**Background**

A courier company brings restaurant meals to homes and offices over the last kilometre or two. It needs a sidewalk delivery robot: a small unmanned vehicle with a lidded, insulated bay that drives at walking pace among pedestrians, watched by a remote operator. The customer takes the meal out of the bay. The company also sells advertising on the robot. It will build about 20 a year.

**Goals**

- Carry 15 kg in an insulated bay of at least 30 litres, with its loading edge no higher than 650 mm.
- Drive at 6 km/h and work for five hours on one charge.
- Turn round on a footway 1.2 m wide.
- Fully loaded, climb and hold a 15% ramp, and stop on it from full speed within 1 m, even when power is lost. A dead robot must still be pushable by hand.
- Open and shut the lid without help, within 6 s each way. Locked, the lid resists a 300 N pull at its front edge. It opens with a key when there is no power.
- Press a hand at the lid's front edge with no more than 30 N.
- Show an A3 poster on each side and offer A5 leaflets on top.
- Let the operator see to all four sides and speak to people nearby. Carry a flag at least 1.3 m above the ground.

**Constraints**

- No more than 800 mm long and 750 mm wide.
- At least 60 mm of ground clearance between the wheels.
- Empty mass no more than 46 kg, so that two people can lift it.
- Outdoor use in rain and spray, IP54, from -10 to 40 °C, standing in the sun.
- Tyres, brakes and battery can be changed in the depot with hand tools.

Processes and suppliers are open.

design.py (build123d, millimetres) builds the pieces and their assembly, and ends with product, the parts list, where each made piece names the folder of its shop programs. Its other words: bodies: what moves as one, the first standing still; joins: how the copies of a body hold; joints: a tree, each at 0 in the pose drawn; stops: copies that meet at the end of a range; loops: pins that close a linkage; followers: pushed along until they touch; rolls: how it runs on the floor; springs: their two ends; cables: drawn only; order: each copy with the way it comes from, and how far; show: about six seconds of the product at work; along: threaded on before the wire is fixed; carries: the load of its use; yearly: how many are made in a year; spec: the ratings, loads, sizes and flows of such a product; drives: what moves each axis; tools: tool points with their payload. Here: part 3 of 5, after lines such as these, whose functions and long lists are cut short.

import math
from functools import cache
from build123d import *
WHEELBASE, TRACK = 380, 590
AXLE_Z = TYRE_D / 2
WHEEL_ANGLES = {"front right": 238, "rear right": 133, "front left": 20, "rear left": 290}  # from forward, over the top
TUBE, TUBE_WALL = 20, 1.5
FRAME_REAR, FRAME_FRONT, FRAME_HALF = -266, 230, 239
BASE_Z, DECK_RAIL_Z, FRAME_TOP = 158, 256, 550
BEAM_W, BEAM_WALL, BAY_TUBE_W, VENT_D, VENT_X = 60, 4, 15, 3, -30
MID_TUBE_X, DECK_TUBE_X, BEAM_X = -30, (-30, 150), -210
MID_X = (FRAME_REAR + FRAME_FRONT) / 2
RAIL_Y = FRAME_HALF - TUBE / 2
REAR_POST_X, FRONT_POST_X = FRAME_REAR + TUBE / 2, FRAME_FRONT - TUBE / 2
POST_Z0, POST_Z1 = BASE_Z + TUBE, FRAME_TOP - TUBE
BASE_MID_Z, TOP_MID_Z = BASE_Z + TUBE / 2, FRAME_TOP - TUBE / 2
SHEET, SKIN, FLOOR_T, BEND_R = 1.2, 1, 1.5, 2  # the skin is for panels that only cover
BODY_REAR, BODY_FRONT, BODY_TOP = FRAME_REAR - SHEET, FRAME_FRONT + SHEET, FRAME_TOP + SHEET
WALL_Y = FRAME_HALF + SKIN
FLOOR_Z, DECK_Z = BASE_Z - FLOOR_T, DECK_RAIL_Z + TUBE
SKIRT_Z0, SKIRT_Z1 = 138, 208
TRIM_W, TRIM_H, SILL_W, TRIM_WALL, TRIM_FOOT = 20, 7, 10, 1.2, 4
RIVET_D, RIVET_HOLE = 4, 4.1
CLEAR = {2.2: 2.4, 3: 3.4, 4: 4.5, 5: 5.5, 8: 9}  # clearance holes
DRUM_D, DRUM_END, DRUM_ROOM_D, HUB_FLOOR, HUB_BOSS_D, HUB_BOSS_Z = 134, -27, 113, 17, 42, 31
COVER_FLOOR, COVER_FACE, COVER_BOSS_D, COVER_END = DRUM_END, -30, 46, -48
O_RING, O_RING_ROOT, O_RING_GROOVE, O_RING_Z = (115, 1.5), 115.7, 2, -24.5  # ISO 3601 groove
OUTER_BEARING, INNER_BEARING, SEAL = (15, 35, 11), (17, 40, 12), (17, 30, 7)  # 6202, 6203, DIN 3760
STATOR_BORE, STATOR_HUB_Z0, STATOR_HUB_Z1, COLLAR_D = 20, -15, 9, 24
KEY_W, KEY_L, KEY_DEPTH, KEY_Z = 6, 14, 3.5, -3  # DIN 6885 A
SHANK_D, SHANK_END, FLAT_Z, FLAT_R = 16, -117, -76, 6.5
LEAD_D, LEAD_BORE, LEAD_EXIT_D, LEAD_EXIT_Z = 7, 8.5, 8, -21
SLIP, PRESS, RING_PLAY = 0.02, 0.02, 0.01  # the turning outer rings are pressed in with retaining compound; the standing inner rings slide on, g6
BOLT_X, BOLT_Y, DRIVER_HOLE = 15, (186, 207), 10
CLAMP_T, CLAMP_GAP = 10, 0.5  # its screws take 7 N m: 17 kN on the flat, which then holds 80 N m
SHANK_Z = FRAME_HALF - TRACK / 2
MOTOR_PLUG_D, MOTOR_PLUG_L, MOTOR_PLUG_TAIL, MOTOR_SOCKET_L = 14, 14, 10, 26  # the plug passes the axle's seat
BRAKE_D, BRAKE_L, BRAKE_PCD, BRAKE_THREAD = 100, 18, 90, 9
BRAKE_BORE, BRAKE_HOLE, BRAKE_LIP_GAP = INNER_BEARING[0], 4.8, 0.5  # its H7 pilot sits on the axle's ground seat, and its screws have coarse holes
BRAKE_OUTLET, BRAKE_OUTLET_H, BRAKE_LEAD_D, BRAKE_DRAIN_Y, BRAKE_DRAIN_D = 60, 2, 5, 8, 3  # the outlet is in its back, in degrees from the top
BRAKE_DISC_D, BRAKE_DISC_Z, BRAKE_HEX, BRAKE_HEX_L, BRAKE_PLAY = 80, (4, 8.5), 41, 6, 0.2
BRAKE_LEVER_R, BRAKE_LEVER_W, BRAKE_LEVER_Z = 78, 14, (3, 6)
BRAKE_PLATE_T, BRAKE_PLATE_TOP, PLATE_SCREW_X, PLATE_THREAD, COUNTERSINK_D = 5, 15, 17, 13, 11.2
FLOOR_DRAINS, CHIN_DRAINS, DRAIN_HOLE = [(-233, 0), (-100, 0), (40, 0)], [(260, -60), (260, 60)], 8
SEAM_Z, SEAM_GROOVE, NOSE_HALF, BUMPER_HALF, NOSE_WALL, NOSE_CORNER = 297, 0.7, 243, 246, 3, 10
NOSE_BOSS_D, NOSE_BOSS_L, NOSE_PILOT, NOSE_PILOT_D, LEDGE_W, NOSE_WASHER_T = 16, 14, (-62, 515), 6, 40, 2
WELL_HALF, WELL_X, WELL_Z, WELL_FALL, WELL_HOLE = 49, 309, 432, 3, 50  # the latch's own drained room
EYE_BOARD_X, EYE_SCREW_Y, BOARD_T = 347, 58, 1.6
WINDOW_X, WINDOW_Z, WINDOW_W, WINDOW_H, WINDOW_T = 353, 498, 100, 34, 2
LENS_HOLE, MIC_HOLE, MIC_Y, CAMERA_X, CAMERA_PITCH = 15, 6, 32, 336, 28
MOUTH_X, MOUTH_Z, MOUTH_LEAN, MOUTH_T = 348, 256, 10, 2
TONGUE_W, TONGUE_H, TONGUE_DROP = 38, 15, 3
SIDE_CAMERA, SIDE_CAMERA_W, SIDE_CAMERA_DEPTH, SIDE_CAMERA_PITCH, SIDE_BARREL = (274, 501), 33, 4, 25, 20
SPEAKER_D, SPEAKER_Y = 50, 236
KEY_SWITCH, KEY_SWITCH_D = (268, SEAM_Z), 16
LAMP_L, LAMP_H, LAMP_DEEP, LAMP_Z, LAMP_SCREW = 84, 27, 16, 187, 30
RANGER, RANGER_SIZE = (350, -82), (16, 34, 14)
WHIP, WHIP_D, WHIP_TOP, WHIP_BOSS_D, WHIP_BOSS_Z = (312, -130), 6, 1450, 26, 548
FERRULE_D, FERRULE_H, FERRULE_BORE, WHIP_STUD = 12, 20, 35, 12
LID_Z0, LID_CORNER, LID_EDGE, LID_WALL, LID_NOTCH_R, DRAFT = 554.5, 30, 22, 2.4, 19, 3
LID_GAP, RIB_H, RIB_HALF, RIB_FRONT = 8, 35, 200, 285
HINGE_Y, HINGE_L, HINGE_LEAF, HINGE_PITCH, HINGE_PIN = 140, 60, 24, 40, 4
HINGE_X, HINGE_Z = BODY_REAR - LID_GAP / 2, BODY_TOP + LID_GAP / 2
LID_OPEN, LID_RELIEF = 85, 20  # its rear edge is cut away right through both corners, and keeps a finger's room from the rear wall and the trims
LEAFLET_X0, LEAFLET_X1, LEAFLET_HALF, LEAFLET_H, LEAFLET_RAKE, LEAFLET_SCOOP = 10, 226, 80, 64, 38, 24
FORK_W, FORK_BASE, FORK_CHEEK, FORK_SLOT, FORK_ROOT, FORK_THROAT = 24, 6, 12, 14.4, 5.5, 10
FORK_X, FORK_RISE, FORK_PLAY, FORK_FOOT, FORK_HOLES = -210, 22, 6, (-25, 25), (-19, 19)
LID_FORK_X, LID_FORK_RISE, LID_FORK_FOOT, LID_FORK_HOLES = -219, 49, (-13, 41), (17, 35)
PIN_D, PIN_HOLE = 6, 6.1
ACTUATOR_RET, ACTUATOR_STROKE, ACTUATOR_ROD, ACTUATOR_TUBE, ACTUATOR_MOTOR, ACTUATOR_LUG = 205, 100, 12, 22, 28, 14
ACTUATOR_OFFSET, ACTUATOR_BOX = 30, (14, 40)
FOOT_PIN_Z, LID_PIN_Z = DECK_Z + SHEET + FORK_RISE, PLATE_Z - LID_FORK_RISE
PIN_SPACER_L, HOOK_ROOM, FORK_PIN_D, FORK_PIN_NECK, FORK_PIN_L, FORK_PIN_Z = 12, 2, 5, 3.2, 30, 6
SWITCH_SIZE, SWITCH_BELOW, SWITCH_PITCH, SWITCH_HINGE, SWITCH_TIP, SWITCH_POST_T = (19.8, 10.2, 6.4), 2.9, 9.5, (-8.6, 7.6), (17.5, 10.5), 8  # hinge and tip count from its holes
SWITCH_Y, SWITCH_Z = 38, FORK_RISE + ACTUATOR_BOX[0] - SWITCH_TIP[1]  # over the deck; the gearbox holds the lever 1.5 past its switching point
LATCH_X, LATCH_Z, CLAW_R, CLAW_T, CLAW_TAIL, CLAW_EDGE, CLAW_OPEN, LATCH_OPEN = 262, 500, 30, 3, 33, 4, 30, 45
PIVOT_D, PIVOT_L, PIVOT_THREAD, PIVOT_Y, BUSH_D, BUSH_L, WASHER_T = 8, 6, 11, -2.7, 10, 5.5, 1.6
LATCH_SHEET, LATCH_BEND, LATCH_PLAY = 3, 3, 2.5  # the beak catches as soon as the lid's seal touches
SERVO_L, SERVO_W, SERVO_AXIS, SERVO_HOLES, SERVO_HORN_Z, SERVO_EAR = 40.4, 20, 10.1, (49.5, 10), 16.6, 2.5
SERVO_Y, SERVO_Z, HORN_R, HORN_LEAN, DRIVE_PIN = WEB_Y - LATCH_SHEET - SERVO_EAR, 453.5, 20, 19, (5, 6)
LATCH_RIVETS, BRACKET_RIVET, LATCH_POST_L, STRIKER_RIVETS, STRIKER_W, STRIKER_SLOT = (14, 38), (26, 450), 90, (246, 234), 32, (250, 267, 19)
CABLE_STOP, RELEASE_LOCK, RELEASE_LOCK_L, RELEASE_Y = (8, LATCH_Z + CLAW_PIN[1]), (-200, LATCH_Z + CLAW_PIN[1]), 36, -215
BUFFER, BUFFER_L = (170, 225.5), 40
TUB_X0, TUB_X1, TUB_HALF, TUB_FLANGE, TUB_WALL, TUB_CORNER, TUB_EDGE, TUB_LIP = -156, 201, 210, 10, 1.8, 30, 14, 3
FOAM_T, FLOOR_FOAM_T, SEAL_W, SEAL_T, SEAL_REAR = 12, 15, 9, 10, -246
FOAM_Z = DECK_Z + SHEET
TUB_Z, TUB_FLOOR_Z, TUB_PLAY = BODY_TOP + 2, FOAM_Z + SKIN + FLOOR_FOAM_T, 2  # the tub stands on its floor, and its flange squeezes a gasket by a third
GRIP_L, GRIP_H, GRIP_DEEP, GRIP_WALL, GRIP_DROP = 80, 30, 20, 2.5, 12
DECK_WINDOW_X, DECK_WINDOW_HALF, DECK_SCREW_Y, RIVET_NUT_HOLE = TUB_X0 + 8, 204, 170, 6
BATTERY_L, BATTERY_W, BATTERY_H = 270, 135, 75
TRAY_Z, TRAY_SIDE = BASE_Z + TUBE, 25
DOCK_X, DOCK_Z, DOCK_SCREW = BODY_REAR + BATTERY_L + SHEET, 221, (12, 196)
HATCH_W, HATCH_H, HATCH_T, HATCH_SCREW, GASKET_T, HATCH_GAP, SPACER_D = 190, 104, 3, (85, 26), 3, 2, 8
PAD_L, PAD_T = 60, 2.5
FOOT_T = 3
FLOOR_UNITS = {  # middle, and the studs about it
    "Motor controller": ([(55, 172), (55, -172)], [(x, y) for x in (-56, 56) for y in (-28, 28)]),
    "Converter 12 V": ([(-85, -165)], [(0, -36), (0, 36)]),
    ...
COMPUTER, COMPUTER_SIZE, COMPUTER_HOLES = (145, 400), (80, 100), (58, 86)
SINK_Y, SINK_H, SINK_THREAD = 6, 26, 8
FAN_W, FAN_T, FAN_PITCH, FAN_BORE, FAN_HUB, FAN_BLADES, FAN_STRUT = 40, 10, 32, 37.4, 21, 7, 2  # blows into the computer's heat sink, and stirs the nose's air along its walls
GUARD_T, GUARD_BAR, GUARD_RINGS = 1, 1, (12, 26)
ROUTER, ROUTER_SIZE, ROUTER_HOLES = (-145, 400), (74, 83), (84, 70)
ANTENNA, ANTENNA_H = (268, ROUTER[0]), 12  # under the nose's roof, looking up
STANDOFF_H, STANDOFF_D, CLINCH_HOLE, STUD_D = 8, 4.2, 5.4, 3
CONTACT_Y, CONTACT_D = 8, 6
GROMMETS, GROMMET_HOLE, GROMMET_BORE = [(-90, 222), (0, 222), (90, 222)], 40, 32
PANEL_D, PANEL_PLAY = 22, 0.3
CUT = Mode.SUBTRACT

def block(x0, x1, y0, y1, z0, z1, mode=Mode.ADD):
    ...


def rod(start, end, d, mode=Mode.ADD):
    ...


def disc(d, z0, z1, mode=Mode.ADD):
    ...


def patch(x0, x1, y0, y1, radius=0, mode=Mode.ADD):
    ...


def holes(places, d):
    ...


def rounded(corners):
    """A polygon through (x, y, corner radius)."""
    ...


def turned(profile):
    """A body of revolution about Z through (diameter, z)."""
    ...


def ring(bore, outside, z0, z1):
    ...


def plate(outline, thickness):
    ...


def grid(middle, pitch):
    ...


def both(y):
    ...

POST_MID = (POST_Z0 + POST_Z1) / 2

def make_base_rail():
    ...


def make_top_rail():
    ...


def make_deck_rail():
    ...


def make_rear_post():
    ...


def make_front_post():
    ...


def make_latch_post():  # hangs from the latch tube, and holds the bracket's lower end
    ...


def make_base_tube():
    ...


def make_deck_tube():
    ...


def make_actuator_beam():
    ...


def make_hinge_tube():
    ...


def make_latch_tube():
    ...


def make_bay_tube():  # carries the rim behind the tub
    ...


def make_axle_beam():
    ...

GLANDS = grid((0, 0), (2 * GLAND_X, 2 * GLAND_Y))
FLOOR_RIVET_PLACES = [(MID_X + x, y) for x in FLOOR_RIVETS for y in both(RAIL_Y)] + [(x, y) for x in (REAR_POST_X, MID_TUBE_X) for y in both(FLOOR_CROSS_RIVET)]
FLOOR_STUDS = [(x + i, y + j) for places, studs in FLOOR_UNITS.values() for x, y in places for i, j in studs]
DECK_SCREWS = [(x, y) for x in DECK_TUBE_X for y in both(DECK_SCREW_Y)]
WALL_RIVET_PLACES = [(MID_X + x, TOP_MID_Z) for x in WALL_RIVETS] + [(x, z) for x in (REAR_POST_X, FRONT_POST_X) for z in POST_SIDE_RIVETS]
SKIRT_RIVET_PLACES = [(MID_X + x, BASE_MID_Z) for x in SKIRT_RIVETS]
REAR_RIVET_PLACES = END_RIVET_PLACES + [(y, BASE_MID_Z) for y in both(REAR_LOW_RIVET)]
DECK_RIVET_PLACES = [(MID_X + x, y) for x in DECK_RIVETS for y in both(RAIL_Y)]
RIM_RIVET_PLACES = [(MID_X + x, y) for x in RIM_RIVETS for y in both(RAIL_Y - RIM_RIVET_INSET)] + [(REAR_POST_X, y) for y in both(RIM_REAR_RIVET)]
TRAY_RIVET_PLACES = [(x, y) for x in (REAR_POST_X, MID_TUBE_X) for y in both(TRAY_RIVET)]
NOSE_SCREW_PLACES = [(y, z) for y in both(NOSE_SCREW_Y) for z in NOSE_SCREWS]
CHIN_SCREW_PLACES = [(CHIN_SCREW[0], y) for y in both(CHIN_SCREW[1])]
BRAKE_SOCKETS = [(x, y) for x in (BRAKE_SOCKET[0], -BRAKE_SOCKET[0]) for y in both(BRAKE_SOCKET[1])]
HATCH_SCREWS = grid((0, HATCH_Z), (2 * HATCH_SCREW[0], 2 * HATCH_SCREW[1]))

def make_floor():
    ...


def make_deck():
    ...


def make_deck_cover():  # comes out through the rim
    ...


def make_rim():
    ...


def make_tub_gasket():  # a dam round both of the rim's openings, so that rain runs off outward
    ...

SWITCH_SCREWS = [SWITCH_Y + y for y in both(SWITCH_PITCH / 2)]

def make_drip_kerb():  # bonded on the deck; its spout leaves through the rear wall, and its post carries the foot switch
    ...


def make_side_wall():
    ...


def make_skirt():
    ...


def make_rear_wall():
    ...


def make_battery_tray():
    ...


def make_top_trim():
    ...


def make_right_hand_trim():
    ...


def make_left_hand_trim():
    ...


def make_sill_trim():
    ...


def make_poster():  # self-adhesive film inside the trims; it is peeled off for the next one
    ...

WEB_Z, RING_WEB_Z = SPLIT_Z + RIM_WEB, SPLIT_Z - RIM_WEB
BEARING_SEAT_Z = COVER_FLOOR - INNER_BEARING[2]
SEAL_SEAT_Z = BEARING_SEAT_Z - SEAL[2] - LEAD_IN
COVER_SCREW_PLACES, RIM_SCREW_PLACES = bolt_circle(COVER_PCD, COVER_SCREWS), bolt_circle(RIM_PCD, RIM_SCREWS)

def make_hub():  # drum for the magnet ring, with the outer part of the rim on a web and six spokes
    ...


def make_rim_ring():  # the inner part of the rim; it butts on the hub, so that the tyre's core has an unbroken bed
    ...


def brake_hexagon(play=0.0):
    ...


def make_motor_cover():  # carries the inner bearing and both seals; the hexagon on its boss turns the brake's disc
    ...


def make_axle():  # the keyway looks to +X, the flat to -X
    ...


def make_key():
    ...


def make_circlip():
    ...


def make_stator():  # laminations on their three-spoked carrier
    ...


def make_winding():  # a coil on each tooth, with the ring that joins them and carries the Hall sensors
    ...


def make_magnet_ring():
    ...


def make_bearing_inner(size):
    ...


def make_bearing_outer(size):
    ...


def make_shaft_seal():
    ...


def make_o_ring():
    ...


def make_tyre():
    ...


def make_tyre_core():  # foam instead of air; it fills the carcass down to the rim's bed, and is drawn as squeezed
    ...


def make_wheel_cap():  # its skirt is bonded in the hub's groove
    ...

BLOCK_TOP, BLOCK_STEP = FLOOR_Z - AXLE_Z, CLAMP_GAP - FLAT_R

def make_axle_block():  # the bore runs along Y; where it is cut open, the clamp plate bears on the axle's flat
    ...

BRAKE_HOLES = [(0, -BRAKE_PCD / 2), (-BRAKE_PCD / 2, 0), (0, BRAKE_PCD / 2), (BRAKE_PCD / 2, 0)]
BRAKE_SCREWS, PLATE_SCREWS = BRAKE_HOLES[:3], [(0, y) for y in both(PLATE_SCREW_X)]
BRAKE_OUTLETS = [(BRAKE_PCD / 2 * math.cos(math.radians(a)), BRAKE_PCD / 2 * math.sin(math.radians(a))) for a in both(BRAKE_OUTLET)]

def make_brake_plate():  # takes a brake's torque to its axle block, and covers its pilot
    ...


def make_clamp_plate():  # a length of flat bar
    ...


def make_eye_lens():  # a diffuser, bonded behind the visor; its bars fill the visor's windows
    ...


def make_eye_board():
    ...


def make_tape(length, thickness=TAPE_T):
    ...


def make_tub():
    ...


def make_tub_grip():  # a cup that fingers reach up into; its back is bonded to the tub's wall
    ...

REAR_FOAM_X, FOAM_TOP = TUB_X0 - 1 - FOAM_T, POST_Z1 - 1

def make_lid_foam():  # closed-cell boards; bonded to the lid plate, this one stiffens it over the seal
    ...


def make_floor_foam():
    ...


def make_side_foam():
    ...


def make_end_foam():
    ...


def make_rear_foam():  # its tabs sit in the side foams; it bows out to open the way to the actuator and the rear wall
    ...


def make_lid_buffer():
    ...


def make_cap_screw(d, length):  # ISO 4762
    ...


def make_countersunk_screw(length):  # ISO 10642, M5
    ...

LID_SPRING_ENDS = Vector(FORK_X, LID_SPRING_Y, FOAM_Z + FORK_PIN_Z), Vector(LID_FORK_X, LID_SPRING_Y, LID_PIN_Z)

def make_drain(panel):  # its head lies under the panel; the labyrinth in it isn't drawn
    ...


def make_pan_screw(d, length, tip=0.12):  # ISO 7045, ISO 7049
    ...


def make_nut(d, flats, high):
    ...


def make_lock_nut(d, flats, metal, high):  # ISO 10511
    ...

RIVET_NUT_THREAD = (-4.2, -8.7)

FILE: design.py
def make_rivet_nut():  # M4, as set in a tube's wall
    start, end = RIVET_NUT_THREAD
    return turned([(4.7, 1), (9, 1), (9, 0), (RIVET_NUT_HOLE, 0), (RIVET_NUT_HOLE, -TUBE_WALL), (8, -TUBE_WALL), (8, -TUBE_WALL - 1.2), (5.9, -TUBE_WALL - 1.2), (5.9, end), (4, end), (4, start), (4.7, start)])


def make_rivet(grip):  # as set, with the mandrel's stub in it
    return turned([(0, 0.6), (2.4, 0.6), (2.4, 1.7), (5.4, 1.4), (8.4, 0.6), (8.4, 0), (RIVET_D, 0), (RIVET_D, -grip), (5.2, -grip), (5.8, -grip - 1.2), (4.3, -grip - 2.8), (3.6, -grip - 4), (0, -grip - 4)])


def make_clinch_nut():
    return turned([(4, -0.9), (CLINCH_HOLE, -0.9), (CLINCH_HOLE, 0), (7.9, 0), (7.9, 2), (4, 2)])


PIN_GROOVE_D, PIN_CLIP_T, PIN_END_PLAY = 5, 0.7, 0.2
LONG_PIN_GRIP = FORK_W + PIN_SPACER_L + HOOK_ROOM


def make_clevis_pin(grip):
    groove = -grip - PIN_END_PLAY
    return turned([(0, 2), (9, 2), (10, 1.5), (10, 0), (PIN_D, 0), (PIN_D, groove), (PIN_GROOVE_D, groove), (PIN_GROOVE_D, groove - 0.75), (PIN_D, groove - 0.75), (PIN_D, -grip - 3.5), (PIN_D - 1, -grip - 4), (0, -grip - 4)])


def make_e_clip():  # DIN 6799
    with BuildPart() as clip:
        with BuildSketch():
            Circle(5.5)
            Circle(PIN_GROOVE_D / 2, mode=CUT)
            patch(0, 6, *both(2.05), mode=CUT)
        extrude(amount=PIN_CLIP_T)
    return clip.part


def make_gland():  # M16, its dome inside the body
    with BuildPart() as gland:
        add(turned([(8, -8), (16, -8), (16, 0), (18, 0), (18, 16), (12, 23), (7.4, 23), (7.4, 14), (8, 14)]))
        add(make_nut(16, 19, 5))
        with Locations((0, 0, 7)):
            add(make_nut(16, 19, 8))
    return gland.part


def make_grommet(hole, bore):
    lip = hole + 0.75 * (hole - bore)
    return turned([(bore, -1), (bore + 3, -2.5), (lip - 2, -2.5), (lip, 0), (hole, 0), (hole, SHEET), (lip, SHEET), (lip - 2, SHEET + 2.5), (bore + 3, SHEET + 2.5), (bore, SHEET + 1)])


def make_blind_grommet():
    lip = WELL_HOLE + 4
    return turned([(0, -2), (lip - 2, -2), (lip, 0), (WELL_HOLE, 0), (WELL_HOLE, NOSE_WALL), (lip, NOSE_WALL), (WELL_HOLE, NOSE_WALL + 2), (WELL_HOLE - 5, NOSE_WALL + 2), (WELL_HOLE - 5, 0), (0, 0)])


def hinge_leaf(moving):
    """Along +X with its back up; the fixed leaf is the same turned over, so it hangs down with its back forward."""
    radius, pitch = LID_GAP / 2, HINGE_L / 5
    with BuildPart() as leaf:
        block(radius + 0.2, HINGE_LEAF, *both(HINGE_L / 2), radius - SHEET, radius)
        for k in (1, 3) if moving else (0, 2, 4):
            y0, y1 = k * pitch - HINGE_L / 2 + 0.1 * moving, (k + 1) * pitch - HINGE_L / 2 - 0.1 * moving
            rod((0, y0, 0), (0, y1, 0), LID_GAP - 0.4)
            block(1, radius + 0.2, y0, y1, radius - SHEET, radius - 0.5)
        with Locations(*[(REAR_POST_X - HINGE_X, y) for y in both(HINGE_PITCH / 2)]):
            Hole(RIVET_HOLE / 2)
        rod((0, -HINGE_L / 2, 0), (0, HINGE_L / 2, 0), HINGE_PIN + 0.08 * moving, CUT if moving else Mode.ADD)
    return leaf.part


# Bought units

def foot_plate(name, length, width):
    with BuildSketch() as outline:
        RectangleRounded(length, width, 4)
        holes(FLOOR_UNITS[name][1], CLEAR[4])
    return plate(outline.sketch, FOOT_T)

CONTROLLER_H, CONTROLLER_PLUGS = 38, {"rear motor": (-36, 0), "front motor": (36, 0), "plus": (-10, -16), "minus": (-10, 16), "bus in": (14, -16), "bus out": (14, 16)}


def make_motor_controller():
    with BuildPart() as unit:
        add(foot_plate("Motor controller", 124, 80))
        block(-49, 49, -39, 39, FOOT_T, CONTROLLER_H - 8)
        chamfer(unit.faces().sort_by(Axis.Z)[-1].edges(), 1.5)
        for name, (x, y) in CONTROLLER_PLUGS.items():
            block(x - 6, x + 6, *(y + v for v in both(22 if "motor" in name else 7)), CONTROLLER_H - 8, CONTROLLER_H)
    return unit.part


CONVERTER_H = 24


def make_converter():
    with BuildPart() as unit:
        add(foot_plate("Converter 12 V", 58, 84))
        block(-29, 29, -29, 29, FOOT_T, CONVERTER_H)
        with Locations((0, 0, CONVERTER_H)):
            with GridLocations(5, 0, 8, 1):
                Box(2.5, 58, 10, mode=CUT)
    return unit.part


FUSE_H, CONTACTOR_H, BAR_H, STUD_PITCH = 24, 56, 20, 20


def make_fuse_holder():
    with BuildPart() as unit:
        add(foot_plate("Fuse holder", 26, 56))
        block(-12, 12, -16, 16, FOOT_T, FUSE_H - 6)
        with GridLocations(0, STUD_PITCH, 1, 2):
            disc(9, FUSE_H - 6, FUSE_H)
    return unit.part


def make_contactor():
    with BuildPart() as unit:
        add(foot_plate("Contactor", 40, 68))
        disc(40, FOOT_T, CONTACTOR_H - 8)
        with GridLocations(0, STUD_PITCH, 1, 2):
            disc(10, CONTACTOR_H - 8, CONTACTOR_H)
    return unit.part


def make_minus_bar():
    with BuildPart() as unit:
        add(foot_plate("Minus bar", 20, 68))
        block(-8, 8, -22, 22, FOOT_T, BAR_H - 7)
        with GridLocations(0, 11, 1, 4):
            disc(7, BAR_H - 7, BAR_H)
    return unit.part


def make_battery():  # stands on z = 0, its rear end at x = 0
    level = TRAY_Z + SHEET
    with BuildPart() as pack:
        block(0, BATTERY_L, *both(BATTERY_W / 2), 0, BATTERY_H)
        fillet(pack.edges(), 4)
        block(BATTERY_L - 11, BATTERY_L, *both(14.3), DOCK_Z - level - 9.3, DOCK_Z - level + 9.3, CUT)  # its socket
        for y in both(CONTACT_Y):
            rod((BATTERY_L - 24, y, DOCK_Z - level), (BATTERY_L, y, DOCK_Z - level), CONTACT_D, CUT)
        block(0, 20, *both(40), 22, 46, CUT)  # a grip, with a lip that fingers hook behind
        block(4, 20, *both(40), 46, 62, CUT)
    return pack.part


def make_battery_plug():  # the pack slides onto it
    with BuildPart() as plug:
        block(0, 4, -20, 20, DOCK_SCREW[1] - DOCK_Z - 7, 11)
        block(-12, 16, -14, 14, -9, 9)
        chamfer(plug.faces().sort_by(Axis.X)[0].edges(), 1.5)
        for y in both(DOCK_SCREW[0]):
            rod((0, y, DOCK_SCREW[1] - DOCK_Z), (4, y, DOCK_SCREW[1] - DOCK_Z), CLEAR[3], CUT)
        for y in both(CONTACT_Y):
            rod((-12, y, 0), (16, y, 0), CONTACT_D, CUT)
    return plug.part


def make_plug_contact():
    return turned([(0, -22), (CONTACT_D - 2, -22), (CONTACT_D, -21), (CONTACT_D, 16), (0, 16)])


def make_stud(d, length):  # its head lies flush in the sheet
    return turned([(0, 0), (d, 0), (d, length - 0.12 * d), (0.77 * d, length), (0, length)])


def plug_nose():
    """Round, with a flat that keys it."""
    with BuildPart() as nose:
        add(turned([(0, 0), (11, 0), (11, -8), (10, -9), (0, -9)]))
        block(4.5, 6, *both(6), -9, 0, CUT)
    return nose.part


def make_motor_plug():  # moulded on the motor's lead; its tail shuts the axle's bore against water, and is drawn as squeezed
    with BuildPart() as motor_plug:
        add(turned([(0, MOTOR_PLUG_TAIL), (LEAD_BORE - 0.6, MOTOR_PLUG_TAIL), (LEAD_BORE, MOTOR_PLUG_TAIL - 1), (LEAD_BORE, 0), (MOTOR_PLUG_D, 0), (MOTOR_PLUG_D, 1 - MOTOR_PLUG_L), (MOTOR_PLUG_D - 1, -MOTOR_PLUG_L), (0, -MOTOR_PLUG_L)]))
        with Locations((0, 0, -MOTOR_PLUG_L)):
            add(plug_nose())
    return motor_plug.part


def make_motor_socket():  # moulded on the controller's lead
    with BuildPart() as socket:
        add(turned([(0, 0), (MOTOR_PLUG_D + 1, 0), (MOTOR_PLUG_D + 1, -18), (LEAD_D + 2, -MOTOR_SOCKET_L), (0, -MOTOR_SOCKET_L)]))
        add(plug_nose(), mode=CUT)
    return socket.part


def make_brake():  # flange, armature, springs and coil as one body, with a lip on the cover's boss and a drain at the bottom; lead and lever take either side
    low, high, room, lip = BRAKE_DISC_Z[0] - BRAKE_PLAY, BRAKE_DISC_Z[1] + BRAKE_PLAY, COVER_BOSS_D + 3, COVER_BOSS_D + 2 * BRAKE_LIP_GAP
    with BuildPart() as brake:
        add(turned([(BRAKE_BORE + 0.6, 0), (BRAKE_D, 0), (BRAKE_D, BRAKE_L - 1), (BRAKE_D - 2, BRAKE_L), (room, BRAKE_L), (lip, BRAKE_L - 1), (lip, BRAKE_L - 2), (room, BRAKE_L - 3),
                    (room, high), (BRAKE_DISC_D + 2, high), (BRAKE_DISC_D + 2, low), (room, low), (room, 2), (BRAKE_BORE + 0.6, 2), (BRAKE_BORE + SLIP, 1.7), (BRAKE_BORE + SLIP, 0.3)]))
        with Locations(*BRAKE_HOLES):
            disc(4, 0, BRAKE_THREAD, CUT)
        with Locations(*BRAKE_OUTLETS):
            disc(BRAKE_LEAD_D + 3, -BRAKE_OUTLET_H, 0)
        rod((-BRAKE_D / 2, BRAKE_DRAIN_Y, (low + high) / 2), (-room / 2, BRAKE_DRAIN_Y, (low + high) / 2), BRAKE_DRAIN_D, CUT)
    return brake.part


def make_brake_lever():  # frees the wheel without power, so that the robot can be pushed
    with BuildPart() as lever:
        with BuildSketch(Plane.XY.offset(BRAKE_LEVER_Z[0])):
            SlotOverall(2 * BRAKE_LEVER_R, BRAKE_LEVER_W)
            patch(-BRAKE_D, 0, *both(BRAKE_D), mode=CUT)
            Circle(BRAKE_D / 2, mode=CUT)
        extrude(amount=BRAKE_LEVER_Z[1] - BRAKE_LEVER_Z[0])
    return lever.part


def make_brake_disc():
    with BuildPart() as brake_disc:
        disc(BRAKE_DISC_D, *BRAKE_DISC_Z)
        extrude(brake_hexagon(BRAKE_PLAY), amount=BRAKE_L, mode=CUT)
    return brake_disc.part


BRAKE_SOCKET_THREAD, BRAKE_PLUG_REACH = 9, 26


def make_brake_socket():  # M12, with an M16 thread for the panel
    with BuildPart() as socket:
        add(make_nut(12, 19, 4))
        disc(12, 0, 16)
        disc(16, -BRAKE_SOCKET_THREAD, 0)
    return socket.part


def make_brake_plug():  # angled; its lead leaves along X, level with the axle
    with BuildPart() as brake_plug:
        disc(15, 6, BLOCK_TOP + 6)
        fillet(brake_plug.edges().group_by(Axis.Z)[-1], 2)
        rod((0, 0, BLOCK_TOP), (BRAKE_PLUG_REACH, 0, BLOCK_TOP), 9)
        disc(12, 6, 16, CUT)
    return brake_plug.part


def make_release_lock():  # the key frees its core, which pulls out with the cable
    with BuildPart() as lock:
        add(turned([(0, -RELEASE_LOCK_L), (9, -RELEASE_LOCK_L), (9, -24), (PANEL_D, -24), (PANEL_D, 0), (28, 0), (26, 3), (15, 3), (15, 2.5), (0, 2.5)]))
        block(*both(1), *both(4), -10, 3, CUT)
    return lock.part


def make_lead_bush():
    top = COLLAR_D / 2
    return turned([(6.6, LEAD_BORE / 2), (LEAD_EXIT_D, LEAD_BORE / 2), (LEAD_EXIT_D, top), (LEAD_EXIT_D + 2, top), (LEAD_EXIT_D + 2, top + 1), (6.6, top + 1)])


FAN_SCREWS = grid((0, SINK_Y), (FAN_PITCH, FAN_PITCH))


def make_computer():
    with BuildPart() as unit:
        with BuildSketch():
            RectangleRounded(*COMPUTER_SIZE, 3)
            holes(grid((0, 0), COMPUTER_HOLES), 3.2)
        extrude(amount=BOARD_T)
        block(-24, 24, SINK_Y - 30, SINK_Y + 30, BOARD_T, SINK_H)  # module and heat sink
        with Locations((0, SINK_Y, SINK_H)):
            with GridLocations(4, 0, 11, 1):
                Box(2.4, 60, 30, mode=CUT)
        with Locations(*FAN_SCREWS):
            disc(7, BOARD_T, SINK_H)
            disc(3, SINK_H - SINK_THREAD, SINK_H, CUT)
        block(-23, 23, -50, -32, BOARD_T, 17)  # sockets
        block(-39, -28, -30, 30, BOARD_T, 12)
        block(28, 39, -30, 30, BOARD_T, 12)
    return unit.part


def make_fan_frame():  # it blows toward its struts, at z = 0
    with BuildPart() as frame:
        with BuildSketch():
            RectangleRounded(FAN_W, FAN_W, 3.4)
            Circle(FAN_BORE / 2, mode=CUT)
            holes(grid((0, 0), (FAN_PITCH, FAN_PITCH)), 3.5)
        extrude(amount=FAN_T)
        with BuildSketch():
            Circle(FAN_HUB / 2)
            with PolarLocations((FAN_HUB + FAN_BORE) / 4, 3, start_angle=-90):
                Rectangle((FAN_BORE - FAN_HUB) / 2 + 1, 3.8)
        extrude(amount=FAN_STRUT)
    return frame.part


def make_fan_rotor():  # its blades are drawn flat
    low, high = FAN_STRUT + 0.4, FAN_T - 0.5
    with BuildPart() as rotor:
        with Locations(*[Rot(0, 0, k * 360 / FAN_BLADES) * Pos(FAN_HUB / 2 + 3, 0, (low + high) / 2) * Rot(38, 0, 0) for k in range(FAN_BLADES)]):
            Box(12, 9.5, 0.8)
        disc(FAN_BORE - 1.2, low, high, Mode.INTERSECT)
        disc(FAN_HUB, low, high)
        disc(3, FAN_STRUT, low)
    return rotor.part


def make_fan_guard():  # keeps the nose's loose leads out of the blades
    with BuildPart() as guard:
        with BuildSketch():
            RectangleRounded(FAN_W, FAN_W, 3.4)
            Circle(FAN_BORE / 2, mode=CUT)
            for d in GUARD_RINGS[::-1]:
                Circle(d / 2 + GUARD_BAR)
                Circle(d / 2, mode=CUT)
            with PolarLocations(0, 2, angular_range=180):
                Rectangle(FAN_W, GUARD_BAR)
            holes(grid((0, 0), (FAN_PITCH, FAN_PITCH)), 3.5)
        extrude(amount=GUARD_T)
    return guard.part


ROUTER_H = 25


def make_router():
    with BuildPart() as unit:
        with BuildSketch():
            RectangleRounded(ROUTER_HOLES[0] + 10, ROUTER_SIZE[1], 3)
            holes(grid((0, 0), ROUTER_HOLES), 3.2)
        extrude(amount=BOARD_T)
        block(*both(ROUTER_SIZE[0] / 2), *both(ROUTER_SIZE[1] / 2), BOARD_T, ROUTER_H)
        chamfer(unit.faces().sort_by(Axis.Z)[-1].edges(), 2)
    return unit.part


def make_antenna():
    return turned([(0, 0), (44, 0), (44, 8), (36, ANTENNA_H), (0, ANTENNA_H)])


def make_front_camera():
    with BuildPart() as camera:
        with BuildSketch():
            RectangleRounded(CAMERA_PITCH + 6, CAMERA_PITCH + 6, 2)
            holes(grid((0, 0), (CAMERA_PITCH, CAMERA_PITCH)), CLEAR[2.2])
        extrude(amount=-BOARD_T)
        add(turned([(0, 0), (14, 0), (14, WINDOW_X - CAMERA_X - 0.5), (10, WINDOW_X - CAMERA_X - 0.5), (9, WINDOW_X - CAMERA_X - 2), (0, WINDOW_X - CAMERA_X - 1)]))  # M12 lens
        block(-6, 6, -4, 4, -BOARD_T - 5, -BOARD_T)
    return camera.part


def make_side_camera():
    with BuildPart() as camera:
        with BuildSketch():
            RectangleRounded(SIDE_CAMERA_W - 1, SIDE_CAMERA_W - 1, 2)
            holes(grid((0, 0), (SIDE_CAMERA_PITCH, SIDE_CAMERA_PITCH)), CLEAR[2.2])
        extrude(amount=1.5)
        disc(SIDE_BARREL, -16, 0)
    return camera.part


def make_side_lens():
    return turned([(0, 1.5), (17, 1.5), (17, 3.5), (13, 3.5), (12, 2.8), (0, 3.6)])


SPEAKER_H = 16


def make_speaker():
    return turned([(0, -4), (16, -6), (SPEAKER_D - 7, -1), (SPEAKER_D - 6, 0), (SPEAKER_D, 0), (SPEAKER_D, -1.5), (39, -8.5), (25, -8.5), (25, -SPEAKER_H), (0, -SPEAKER_H)])


def make_front_lamp():
    with BuildPart() as lamp:
        with BuildSketch():
            RectangleRounded(LAMP_L, LAMP_H, 4)
        extrude(amount=LAMP_DEEP)
        fillet(lamp.faces().sort_by(Axis.Z)[-1].edges(), 1.5)
        with GridLocations(LAMP_L / 3 - 1, 0, 3, 1):
            add(turned([(0, LAMP_DEEP), (21, LAMP_DEEP), (12, LAMP_DEEP - 6), (9, LAMP_DEEP - 6), (7, LAMP_DEEP - 2.5), (0, LAMP_DEEP - 1)]), mode=CUT)
        with GridLocations(2 * LAMP_SCREW, 0, 2, 1):
            disc(3, 0, 7.5, CUT)
    return lamp.part


def make_status_lamp():
    with BuildPart() as lamp:
        with BuildSketch():
            SlotOverall(TONGUE_W, TONGUE_H)
        extrude(amount=MOUTH_T)
        with BuildSketch():
            RectangleRounded(TONGUE_W / 2, TONGUE_H - 6, 2)
        extrude(amount=-8)
    return lamp.part


def make_range_finder():
    with BuildPart() as unit:
        with BuildSketch():
            RectangleRounded(*RANGER_SIZE[:2], 5)
        extrude(amount=RANGER_SIZE[2])
        fillet(unit.faces().sort_by(Axis.Z)[-1].edges(), 2)
        for y in both(6):
            rod((RANGER_SIZE[0] / 2 - 1, y, 6.5), (RANGER_SIZE[0], y, 6.5), 9, CUT)
    return unit.part


def make_charge_socket():
    return turned([(0, -6), (17, -6), (17, 2), (30, 2), (30, 0), (PANEL_D, 0), (PANEL_D, -18), (0, -18)])


def make_socket_cap():
    with BuildPart() as cap:
        with BuildSketch(Plane.XY.offset(2)):
            add(rounded([(-15, 25, 4), (15, 25, 4), (15, -12, 12), (4, -29, 3), (-4, -29, 3), (-15, -12, 12)]))
        extrude(amount=4)
        fillet(cap.faces().sort_by(Axis.Z)[-1].edges(), 1.5)
        add(turned([(0, -2), (17, -2), (17, 4), (26, 4), (26, 7), (22, 9), (0, 9)]))
        rod((-11, 21, 5), (11, 21, 5), 8)  # its hinge
    return cap.part


def make_key_switch():
    return turned([(0, 3), (17, 3), (21, 1), (21, 0), (KEY_SWITCH_D, 0), (KEY_SWITCH_D, -24), (0, -24)])


def make_switch_key():
    return turned([(0, 3), (6, 3), (6, 16), (14, 16), (16, 17), (16, 27), (14, 28), (6, 28), (6, 26), (0, 26)])


def make_stop_button():
    with BuildPart() as button:
        add(turned([(0, -13), (PANEL_D, -13), (PANEL_D, 0), (29.5, 0), (29.5, 11), (18, 11), (18, 20), (40, 20), (40, 39), (0, 39)]))
        fillet(button.edges().group_by(Axis.Z)[-1], 9)
    return button.part


def make_stop_contacts():
    with BuildPart() as contacts:
        block(-15, 15, -15, 15, -19, -13)
        with GridLocations(10, 0, 2, 1):
            block(-4.85, 4.85, -19, 19, -47, -19)
    return contacts.part


def make_rear_lamp():
    return turned([(0, -36), (20, -36), (20, -14), (PANEL_D, -14), (PANEL_D, 0), (29, 0), (29, 6), (26, 11), (16, 13), (0, 13.5)])


def make_rear_camera():
    return turned([(0, -22), (PANEL_D, -22), (PANEL_D, 0), (28, 0), (26, 5), (14, 7), (13, 5.5), (0, 7)])


def make_lid_sensor():
    with BuildPart() as sensor:
        block(-7, 7, -11, 11, -5, 0)
    return sensor.part


def make_foot_switch():  # its origin lies between its holes
    length, height, thickness = SWITCH_SIZE
    with BuildPart() as case:
        with BuildSketch():
            patch(*both(length / 2), -SWITCH_BELOW, height - SWITCH_BELOW, 0.4)
            holes([(x, 0) for x in both(SWITCH_PITCH / 2)], CLEAR[2.2])
            holes([SWITCH_HINGE], 1.2)
        extrude(amount=thickness / 2, both=True)
    return case.part


def make_switch_lever():  # as pressed; a dimple at its tip bears on the actuator's gearbox
    dimple = Vector(SWITCH_TIP) - Vector(0, 1.2)
    with BuildPart() as lever:
        with BuildSketch():
            with Locations((Vector(SWITCH_HINGE) + dimple) / 2):
                Rectangle((dimple - Vector(SWITCH_HINGE)).length, 0.3, rotation=(dimple - Vector(SWITCH_HINGE)).get_angle(Vector(1, 0)))
            with Locations(SWITCH_HINGE):
                Circle(0.6)
        extrude(amount=1.8, both=True)
        with Locations(dimple):
            Sphere(1.2)
    return lever.part


def make_actuator_housing():
    low, high = ACTUATOR_BOX
    with BuildPart() as housing:
        with BuildSketch(Plane.XY.offset(low)):
            with Locations((0, ACTUATOR_OFFSET / 2)):
                SlotCenterToCenter(ACTUATOR_OFFSET, ACTUATOR_MOTOR + 4, rotation=90)
        extrude(amount=high - low)
        block(*both(ACTUATOR_LUG / 2), *both(ACTUATOR_LUG / 2), 0, low)
        rod((0, -ACTUATOR_LUG / 2, 0), (0, ACTUATOR_LUG / 2, 0), ACTUATOR_LUG)
        rod((0, -ACTUATOR_LUG, 0), (0, ACTUATOR_LUG, 0), PIN_HOLE, CUT)
        rod((0, ACTUATOR_OFFSET, high), (0, ACTUATOR_OFFSET, high + 55), ACTUATOR_MOTOR)
        disc(ACTUATOR_TUBE, high, ACTUATOR_RET - 30)
        disc(ACTUATOR_ROD + 0.2, high, ACTUATOR_RET, CUT)
    return housing.part


def make_actuator_rod():  # its pin is its origin
    with BuildPart() as push_rod:
        disc(ACTUATOR_ROD, ACTUATOR_BOX[1] - ACTUATOR_RET, -4)
        rod((0, -ACTUATOR_LUG / 2, 0), (0, ACTUATOR_LUG / 2, 0), ACTUATOR_LUG)
        rod((0, -ACTUATOR_LUG, 0), (0, ACTUATOR_LUG, 0), PIN_HOLE, CUT)
    return push_rod.part


SERVO_TOP, SERVO_DEEP, HORN_T = 11.6, 26.7, 2.5


def make_servo_case():
    middle = SERVO_AXIS - SERVO_L / 2
    with BuildPart() as case:
        block(SERVO_AXIS - SERVO_L, SERVO_AXIS, *both(SERVO_W / 2), -SERVO_DEEP, 10)
        with BuildSketch():
            with Locations((middle, 0)):
                RectangleRounded(SERVO_HOLES[0] + 6, SERVO_W, 1.5)
            holes(grid((middle, 0), SERVO_HOLES), CLEAR[3])
        extrude(amount=SERVO_EAR)
        disc(13, 10, SERVO_TOP)
        disc(6, 4, SERVO_TOP, CUT)
    return case.part


def make_servo_horn():  # the output shaft with its arm
    with BuildPart() as horn:
        add(turned([(0, 4.1), (5.9, 4.1), (5.9, SERVO_TOP + 0.2), (8, SERVO_TOP + 0.2), (8, SERVO_HORN_Z), (6.6, SERVO_HORN_Z), (6.6, SERVO_HORN_Z + 1.5), (0, SERVO_HORN_Z + 1.5)]))
        with BuildSketch(Plane.XY.offset(SERVO_HORN_Z)):
            with Locations((HORN_R / 2, 0)):
                SlotCenterToCenter(HORN_R, 9)
            holes([(HORN_R, 0)], CLEAR[3])
        extrude(amount=-HORN_T)
    return horn.part


def make_whip():
    with BuildPart() as whip:
        disc(WHIP_D, 0, WHIP_TOP - WHIP_BOSS_Z - FERRULE_H + FERRULE_BORE)
        fillet(whip.edges().group_by(Axis.Z)[-1], 2)
    return whip.part


def make_pennant():
    with BuildPart() as pennant:
        with BuildSketch(Plane.XZ):
            Polygon((0, 0), (-190, -60), (0, -120), align=None)
        extrude(amount=0.4, both=True)
        disc(WHIP_D + 2, -120, 0)
        disc(WHIP_D, -120, 0, CUT)
    return pennant.part


# Places

FORWARD, BACK, LEFT, RIGHT, UP, DOWN = (1, 0, 0), (-1, 0, 0), (0, 1, 0), (0, -1, 0), (0, 0, 1), (0, 0, -1)


def at(point, z=UP, x=None):
    """The place with its origin at point and its z and x axes that way."""
    return Plane(origin=point, z_dir=z, x_dir=x or (LEFT if z[0] else FORWARD)).location


def on(plane, x, y, z=0.0, flip=False):
    return plane.location * Pos(x, y, z) * Rot(180 * flip, 0, 0)


OTHER_SIDE = Pos(2 * MID_X, 0, 0) * Rot(0, 0, 180)
SIDES = (Location(), OTHER_SIDE)  # right, left
WHEELS = {"front right": (WHEELBASE / 2, -1), "front left": (WHEELBASE / 2, 1), "rear right": (-WHEELBASE / 2, -1), "rear left": (-WHEELBASE / 2, 1)}
FIXED = [at((x, s * TRACK / 2, AXLE_Z), (0, s, 0), UP) for x, s in WHEELS.values()]
TURNING = [at((x, s * TRACK / 2, AXLE_Z), (0, s, 0), (math.cos(math.radians(WHEEL_ANGLES[name])), 0, math.sin(math.radians(WHEEL_ANGLES[name])))) for name, (x, s) in WHEELS.items()]
BLOCKS = [Pos(x, 0, AXLE_Z) * Rot(0, 0, 90 - 90 * s) for x, s in WHEELS.values()]
BOLTS = [(x + i, s * y) for x, s in WHEELS.values() for i in both(BOLT_X) for y in BOLT_Y]
CLAMP_Z, WASHER_Z = AXLE_Z - FLAT_R - CLAMP_T, BASE_Z + BEAM_WALL
BOARD_X = FRAME_FRONT + STANDOFF_H
FOOT_PIN, LID_PIN, HINGE = Vector(FORK_X, 0, FOOT_PIN_Z), Vector(LID_FORK_X, 0, LID_PIN_Z), Vector(HINGE_X, 0, HINGE_Z)
ACTUATOR_SHUT, ACTUATOR_OPEN = LID_PIN - FOOT_PIN, (LID_PIN - HINGE).rotate(Axis.Y, -LID_OPEN) + HINGE - FOOT_PIN  # pin to pin
SHUT_LEAN, OPEN_LEAN = ACTUATOR_SHUT.get_angle(Vector(UP)), ACTUATOR_OPEN.get_angle(Vector(UP))  # toward the rear
LID_STROKE = ACTUATOR_OPEN.length - ACTUATOR_SHUT.length
ACTUATOR = Pos(FOOT_PIN) * Rot(0, -SHUT_LEAN, 0)
LID_SPRING = Pos(LID_SPRING_ENDS[0]) * Rot(0, -(LID_SPRING_ENDS[1] - LID_SPRING_ENDS[0]).get_angle(Vector(UP)), 0)
FOOT_SWITCH = at((FORK_X, SWITCH_Y, FOAM_Z + SWITCH_Z), BACK, RIGHT)
COMPUTER_PLACE = at((BOARD_X, *COMPUTER), FORWARD)
FAN = COMPUTER_PLACE * Pos(0, SINK_Y, SINK_H)
SERVO = at((LATCH_X, SERVO_Y, SERVO_Z), LEFT, BACK)
HORN = SERVO * Rot(0, 0, 90 + HORN_LEAN)
BRAKE_PLATES = [place * Pos(0, 0, SHANK_Z) for place in FIXED]
BRAKES = [place * Pos(0, 0, BRAKE_PLATE_T) for place in BRAKE_PLATES]
BRAKE_LEVERS = [at(place.position, (0, s, 0), (-x, 0, 0)) for place, (x, s) in zip(BRAKES, WHEELS.values())]  # toward the gap between the wheels
SKIRTS = [at((0, y, 0), RIGHT) for y in (-WALL_Y, WALL_Y + SKIN)]
BRAKE_PORTS = [at((x, y, FLOOR_Z), DOWN, (0, y, 0)) for x, y in BRAKE_SOCKETS]
NOSE_SEATS = [(at((BODY_FRONT, y, z), BACK), SHEET) for y, z in NOSE_SCREW_PLACES] + [(at((x, y, BASE_Z), DOWN), FLOOR_T) for x, y in CHIN_SCREW_PLACES]  # and the sheet on each
GRIPS = [Pos((TUB_X0 + TUB_X1) / 2, 0, TUB_Z) * Rot(0, 0, turn) * Pos(0, TUB_HALF - TUB_WALL, 0) * Rot(90 - DRAFT, 0, 0) * Pos(0, -GRIP_DROP, 0) for turn in (0, 180)]
CHEEKS = [((0, s, 0), s) for s in (-1, 1)]

if __name__ == "__main__":
    base_rail, top_rail, deck_rail, rear_post, front_post = make_base_rail(), make_top_rail(), make_deck_rail(), make_rear_post(), make_front_post()
    base_tube, deck_tube, axle_beam = make_base_tube(), make_deck_tube(), make_axle_beam()
    side_wall, skirt, poster, side_foam, lid_foam = make_side_wall(), make_skirt(), make_poster(), make_side_foam(), make_lid_foam()
    top_trim, right_hand_trim, left_hand_trim, sill_trim = make_top_trim(), make_right_hand_trim(), make_left_hand_trim(), make_sill_trim()
    hub, motor_cover, axle, wheel_cap, axle_block, clamp_plate = make_hub(), make_motor_cover(), make_axle(), make_wheel_cap(), make_axle_block(), make_clamp_plate()
    rim_ring, o_ring, brake_lever, fan_screw, switch_screw = make_rim_ring(), make_o_ring(), make_brake_lever(), make_pan_screw(3, 16), make_pan_screw(2.2, 13, 0.8)
    stator, winding, magnet_ring, tyre, tyre_core = make_stator(), make_winding(), make_magnet_ring(), make_tyre(), make_tyre_core()
    key, circlip, shaft_seal, gland, gland_nut, grommet = make_key(), make_circlip(), make_shaft_seal(), make_gland(), make_nut(16, 22, 5), make_grommet(GROMMET_HOLE, GROMMET_BORE)
    outer_race, outer_cone = make_bearing_outer(OUTER_BEARING), make_bearing_inner(OUTER_BEARING)
    inner_race, inner_cone = make_bearing_outer(INNER_BEARING), make_bearing_inner(INNER_BEARING)
    short_rivet, long_rivet, wall_rivet, skirt_rivet, floor_rivet, fork_rivet = (make_rivet(stack + TUBE_WALL) for stack in (SHEET, 2 * SHEET, SKIN, 2 * SKIN, FLOOR_T, FORK_BASE + SHEET))
    latch_rivet, rivet_nut, spacer, lid_buffer, pad = make_rivet(LATCH_SHEET + SHEET + TUBE_WALL), make_rivet_nut(), ring(4.3, SPACER_D, 0, HATCH_GAP), make_lid_buffer(), make_tape(PAD_L, PAD_T)
    m8, m5, short_m4, pan_m4 = make_cap_screw(8, 25), make_pan_screw(5, 12), make_cap_screw(4, 10), make_pan_screw(4, 12)
    m3, long_m3, small_tapping, tapping = make_pan_screw(3, 6), make_pan_screw(3, 10), make_pan_screw(2.2, 6.5, 0.8), make_pan_screw(2.9, 9.5, 0.8)
    washer, m3_nut, panel_nut = ring(8.4, 16, 0, WASHER_T), make_nut(3, 5.5, 2.4), make_nut(PANEL_D, 26, 5)
    floor_stud, floor_nut, plug_nut = make_stud(4, 12), make_lock_nut(4, 7, 3.2, 5), make_lock_nut(3, 5.5, 2.4, 4)
    motor_plug, motor_socket, brake_plug, brake_socket, fuse_holder = make_motor_plug(), make_motor_socket(), make_brake_plug(), make_brake_socket(), make_fuse_holder()
    brake_plate, brake, brake_disc, m4, countersunk = make_brake_plate(), make_brake(), make_brake_disc(), make_cap_screw(4, 12), make_countersunk_screw(16)
    floor_drain, chin_drain, large_washer, tub_grip = make_drain(FLOOR_T), make_drain(NOSE_WALL), ring(5.3, 15, 0, NOSE_WASHER_T), make_tub_grip()
    insert, standoff, clinch_nut = ring(5, 6, -8, 0), ring(3, STANDOFF_D, 0, STANDOFF_H), make_clinch_nut()
    e_clip, fixed_leaf, moving_leaf = make_e_clip(), hinge_leaf(False), hinge_leaf(True)
    controller, converter, eye_lens, eye_board, front_lamp, rear_lamp = make_motor_controller(), make_converter(), make_eye_lens(), make_eye_board(), make_front_lamp(), make_rear_lamp()
    side_camera, side_lens, speaker = make_side_camera(), make_side_lens(), make_speaker()
    plug_contact, stud, lead_bush, tray_tape = make_plug_contact(), make_stud(STUD_D, 10), make_lead_bush(), make_tape(LEAFLET_X1 - LEAFLET_X0 - 12)

    assembly = Compound(children=[
        *[side * Pos(MID_X, -RAIL_Y, BASE_MID_Z) * base_rail for side in SIDES],  # Base rail
        *[at((x, 0, BASE_Z), UP, LEFT) * axle_beam for x in both(WHEELBASE / 2)],  # Axle beam
        *[at((x, 0, BASE_MID_Z), UP, LEFT) * base_tube for x in (REAR_POST_X, MID_TUBE_X)],  # Base tube
        *[at((REAR_POST_X, y, POST_MID), FORWARD, UP) * rear_post for y in both(RAIL_Y)],  # Rear post

        *[at((FRONT_POST_X, y, POST_MID), FORWARD, UP) * front_post for y in both(RAIL_Y)],  # Front post
        *[side * Pos(MID_X, -RAIL_Y, DECK_Z - TUBE / 2) * deck_rail for side in SIDES],  # Deck rail
        *[at((x, 0, DECK_Z - TUBE / 2), DOWN, LEFT) * deck_tube for x in DECK_TUBE_X],  # Deck tube
        at((BEAM_X, 0, DECK_Z - TUBE / 2), UP, LEFT) * make_actuator_beam(),  # Actuator beam-1
        *[side * Pos(MID_X, -RAIL_Y, TOP_MID_Z) * top_rail for side in SIDES],  # Top rail
        at((REAR_POST_X, 0, TOP_MID_Z), UP, LEFT) * make_hinge_tube(),  # Hinge tube-1
        at((FRONT_POST_X, 0, TOP_MID_Z), UP, LEFT) * make_latch_tube(),  # Latch tube-1
        at((FRONT_POST_X, BRACKET_RIVET[0], POST_Z1 - LATCH_POST_L / 2), FORWARD, UP) * make_latch_post(),  # Latch post-1
        at((TUB_X0 - TUB_PLAY - BAY_TUBE_W / 2, 0, TOP_MID_Z), UP, LEFT) * make_bay_tube(),  # Bay tube-1

        Pos(0, 0, FLOOR_Z) * make_floor(),  # Floor-1
        *[at((x, y, FLOOR_Z), DOWN) * floor_rivet for x, y in FLOOR_RIVET_PLACES],  # Floor rivet
        *[Pos(x, y, BASE_Z) * gland for x, y in GLANDS],  # Cable gland
        *[at((x, y, FLOOR_Z), DOWN) * gland_nut for x, y in GLANDS],  # Gland nut
        *[port * brake_socket for port in BRAKE_PORTS],  # Brake socket
        *[Pos(x, y, BASE_Z) * gland_nut for x, y in BRAKE_SOCKETS],  # Brake socket nut
        *[Pos(x, y, FLOOR_Z) * floor_drain for x, y in FLOOR_DRAINS],  # Floor drain
        *[Pos(x, y, BASE_Z) * controller for x, y in FLOOR_UNITS["Motor controller"][0]],  # Motor controller
        Pos(*FLOOR_UNITS["Converter 12 V"][0][0], BASE_Z) * converter,  # Converter 12 V-1
        Pos(*FLOOR_UNITS["Converter 5 V"][0][0], BASE_Z) * converter,  # Converter 5 V-1
        Pos(*FLOOR_UNITS["Fuse holder"][0][0], BASE_Z) * fuse_holder,  # Fuse holder-1
        Pos(*FLOOR_UNITS["Charge fuse"][0][0], BASE_Z) * fuse_holder,  # Charge fuse-1
        Pos(*FLOOR_UNITS["Contactor"][0][0], BASE_Z) * make_contactor(),  # Contactor-1
        Pos(*FLOOR_UNITS["Minus bar"][0][0], BASE_Z) * make_minus_bar(),  # Minus bar-1
        *[Pos(x, y, FLOOR_Z) * floor_stud for x, y in FLOOR_STUDS],  # Floor stud
        *[Pos(x, y, BASE_Z + FOOT_T) * floor_nut for x, y in FLOOR_STUDS],  # Floor nut
        Pos(0, 0, TRAY_Z) * make_battery_tray(),  # Battery tray-1
        *[Pos(x, y, TRAY_Z + SHEET) * short_rivet for x, y in TRAY_RIVET_PLACES],  # Tray rivet
        Pos(DOCK_X, 0, DOCK_Z) * make_battery_plug(),  # Battery plug-1
        *[at((DOCK_X, y, DOCK_Z), FORWARD) * plug_contact for y in both(CONTACT_Y)],  # Plug contact
        *[at((DOCK_X - SHEET, y, DOCK_SCREW[1]), FORWARD) * stud for y in both(DOCK_SCREW[0])],  # Plug stud
        *[at((DOCK_X + 4, y, DOCK_SCREW[1]), FORWARD) * plug_nut for y in both(DOCK_SCREW[0])],  # Plug nut
        Pos(BODY_REAR, 0, TRAY_Z + SHEET) * make_battery(),  # Battery-1
        *[at((x, 0, DECK_RAIL_Z), DOWN, LEFT) * pad for x in (FORK_X, DECK_TUBE_X[0])],  # Battery pad

        *[place * axle_block for place in BLOCKS],  # Axle block
        *[place * Pos(0, 0, CLAMP_Z - AXLE_Z) * clamp_plate for place in BLOCKS],  # Clamp plate
        *[at((x, y, CLAMP_Z), DOWN) * m8 for x, y in BOLTS],  # Clamp screw with thread lock
        *[Pos(x, y, WASHER_Z) * washer for x, y in BOLTS],  # Block washer
        *[Pos(x, y, WASHER_Z + WASHER_T) * m8 for x, y in BOLTS],  # Block screw with thread lock
        *[place * axle for place in FIXED],  # Axle
        *[place * at((STATOR_BORE / 2 - KEY_DEPTH, 0, KEY_Z), FORWARD, UP) * key for place in FIXED],  # Stator key
        *[place * at((0, 0, LEAD_EXIT_Z), FORWARD) * lead_bush for place in FIXED],  # Lead bush
        *[place * Pos(0, 0, SHANK_END) * motor_plug for place in FIXED],  # Motor plug
        *[place * Pos(0, 0, SHANK_END - MOTOR_PLUG_L) * motor_socket for place in FIXED],  # Motor socket
        *[place * stator for place in FIXED],  # Stator
        *[place * winding for place in FIXED],  # Winding
        *[place * Pos(0, 0, STATOR_HUB_Z1) * circlip for place in FIXED],  # Circlip
        *[place * Pos(0, 0, HUB_FLOOR) * outer_cone for place in FIXED],  # Hub bearing inner ring
        *[place * Pos(0, 0, BEARING_SEAT_Z) * inner_cone for place in FIXED],  # Cover bearing inner ring
        *[place * Pos(0, 0, HUB_FLOOR) * outer_race for place in TURNING],  # Hub bearing outer ring
        *[place * Pos(0, 0, BEARING_SEAT_Z) * inner_race for place in TURNING],  # Cover bearing outer ring
        *[place * hub for place in TURNING],  # Hub
        *[place * magnet_ring for place in TURNING],  # Magnet ring
        *[place * motor_cover for place in TURNING],  # Motor cover
        *[place * Pos(0, 0, SEAL_SEAT_Z) * shaft_seal for place in TURNING],  # Shaft seal
        *[place * Pos(0, 0, O_RING_Z) * o_ring for place in TURNING],  # Cover O-ring
        *[place * at((x, y, COVER_FACE), DOWN) * short_m4 for place in TURNING for x, y in COVER_SCREW_PLACES],  # Cover screw with thread lock
        *[place * rim_ring for place in TURNING],  # Rim ring
        *[place * at((x, y, RING_WEB_Z), DOWN) * m4 for place in TURNING for x, y in RIM_SCREW_PLACES],  # Rim screw with thread lock
        *[place * tyre for place in TURNING],  # Tyre
        *[place * tyre_core for place in TURNING],  # Tyre core
        *[place * wheel_cap for place in TURNING],  # Wheel cap
        *[place * brake_plate for place in BRAKE_PLATES],  # Brake plate
        *[place * Pos(x, y, BRAKE_PLATE_T) * countersunk for place in BRAKE_PLATES for x, y in PLATE_SCREWS],  # Plate screw with thread lock
        *[place * brake for place in BRAKES],  # Brake
        *[place * Pos(0, 0, SHANK_Z + BRAKE_PLATE_T) * brake_disc for place in TURNING],  # Brake disc
        *[place * brake_lever for place in BRAKE_LEVERS],  # Brake lever
        *[place * at((x, y, 0), DOWN) * m4 for place in BRAKE_PLATES for x, y in BRAKE_SCREWS],  # Brake screw with thread lock
        *[port * brake_plug for port in BRAKE_PORTS],  # Brake plug

        Pos(0, 0, DECK_Z) * make_deck(),  # Deck-1
        *[Pos(x, y, DECK_Z + SHEET) * short_rivet for x, y in DECK_RIVET_PLACES],  # Deck rivet
        Pos(0, 0, FRAME_TOP) * make_rim(),  # Rim-1
        *[Pos(x, y, BODY_TOP) * short_rivet for x, y in RIM_RIVET_PLACES],  # Rim rivet
        Pos(0, 0, BODY_TOP) * make_tub_gasket(),  # Tub gasket-1
        Pos(0, 0, FOAM_Z) * make_drip_kerb(),  # Drip kerb-1
        FOOT_SWITCH * make_foot_switch(),  # Foot switch-1
        FOOT_SWITCH * make_switch_lever(),  # Switch lever-1
        *[at((FORK_X - SWITCH_SIZE[2] / 2, y, FOAM_Z + SWITCH_Z), BACK) * switch_screw for y in SWITCH_SCREWS],  # Switch screw
        *[Pos(BUFFER[0], y, BODY_TOP) * lid_buffer for y in both(BUFFER[1])],  # Lid buffer
        *[Pos(x, y, DECK_Z) * rivet_nut for x, y in DECK_SCREWS],  # Rivet nut
        Pos(0, 0, FOAM_Z) * make_deck_cover(),  # Deck cover-1
        *[Pos(x, y, FOAM_Z + SKIN) * pan_m4 for x, y in DECK_SCREWS],  # Deck screw with thread lock
        Pos(0, 0, TUB_Z) * make_tub(),  # Tub-1
        *[place * tub_grip for place in GRIPS],  # Tub grip
        Pos(0, 0, FOAM_Z + SKIN) * make_floor_foam(),  # Floor foam-1
        at((FRAME_FRONT - FOAM_T, 0, 0), FORWARD) * make_end_foam(),  # End foam-1
        at((REAR_FOAM_X, 0, 0), FORWARD) * make_rear_foam(),  # Rear foam-1
        *[at((0, y, 0), RIGHT) * side_foam for y in (FOAM_T - FRAME_HALF, FRAME_HALF)],  # Side foam
        *[side * at((0, -FRAME_HALF, 0), RIGHT) * side_wall for side in SIDES],  # Side wall
        *[side * at((x, -WALL_Y, z), RIGHT) * wall_rivet for side in SIDES for x, z in WALL_RIVET_PLACES],  # Wall rivet
        *[place * skirt for place in SKIRTS],  # Skirt
        *[side * at((x, -WALL_Y - SKIN, z), RIGHT) * skirt_rivet for side in SIDES for x, z in SKIRT_RIVET_PLACES],  # Skirt rivet
        *[side * at((0, -WALL_Y, 0), RIGHT) * poster for side in SIDES],  # Poster
        *[side * at((BODY_FRONT, -WALL_Y, BODY_TOP), RIGHT, BACK) * top_trim for side in SIDES],  # Top trim
        *[side * at((BODY_FRONT, -WALL_Y, SKIRT_Z1), RIGHT, UP) * right_hand_trim for side in SIDES],  # Right hand trim
        *[side * at((BODY_REAR, -WALL_Y, BODY_TOP), RIGHT, DOWN) * left_hand_trim for side in SIDES],  # Left hand trim
        *[side * at((BODY_REAR + TRIM_W, -WALL_Y, SKIRT_Z1), RIGHT) * sill_trim for side in SIDES],  # Sill trim

        at((BODY_REAR, 0, 0), FORWARD) * make_rear_wall(),  # Rear wall-1
        *[at((BODY_REAR, y, z), BACK) * short_rivet for y, z in REAR_RIVET_PLACES],  # Rear rivet
        *[at((FRAME_REAR, y, z), FORWARD) * clinch_nut for y, z in HATCH_SCREWS],  # Clinch nut
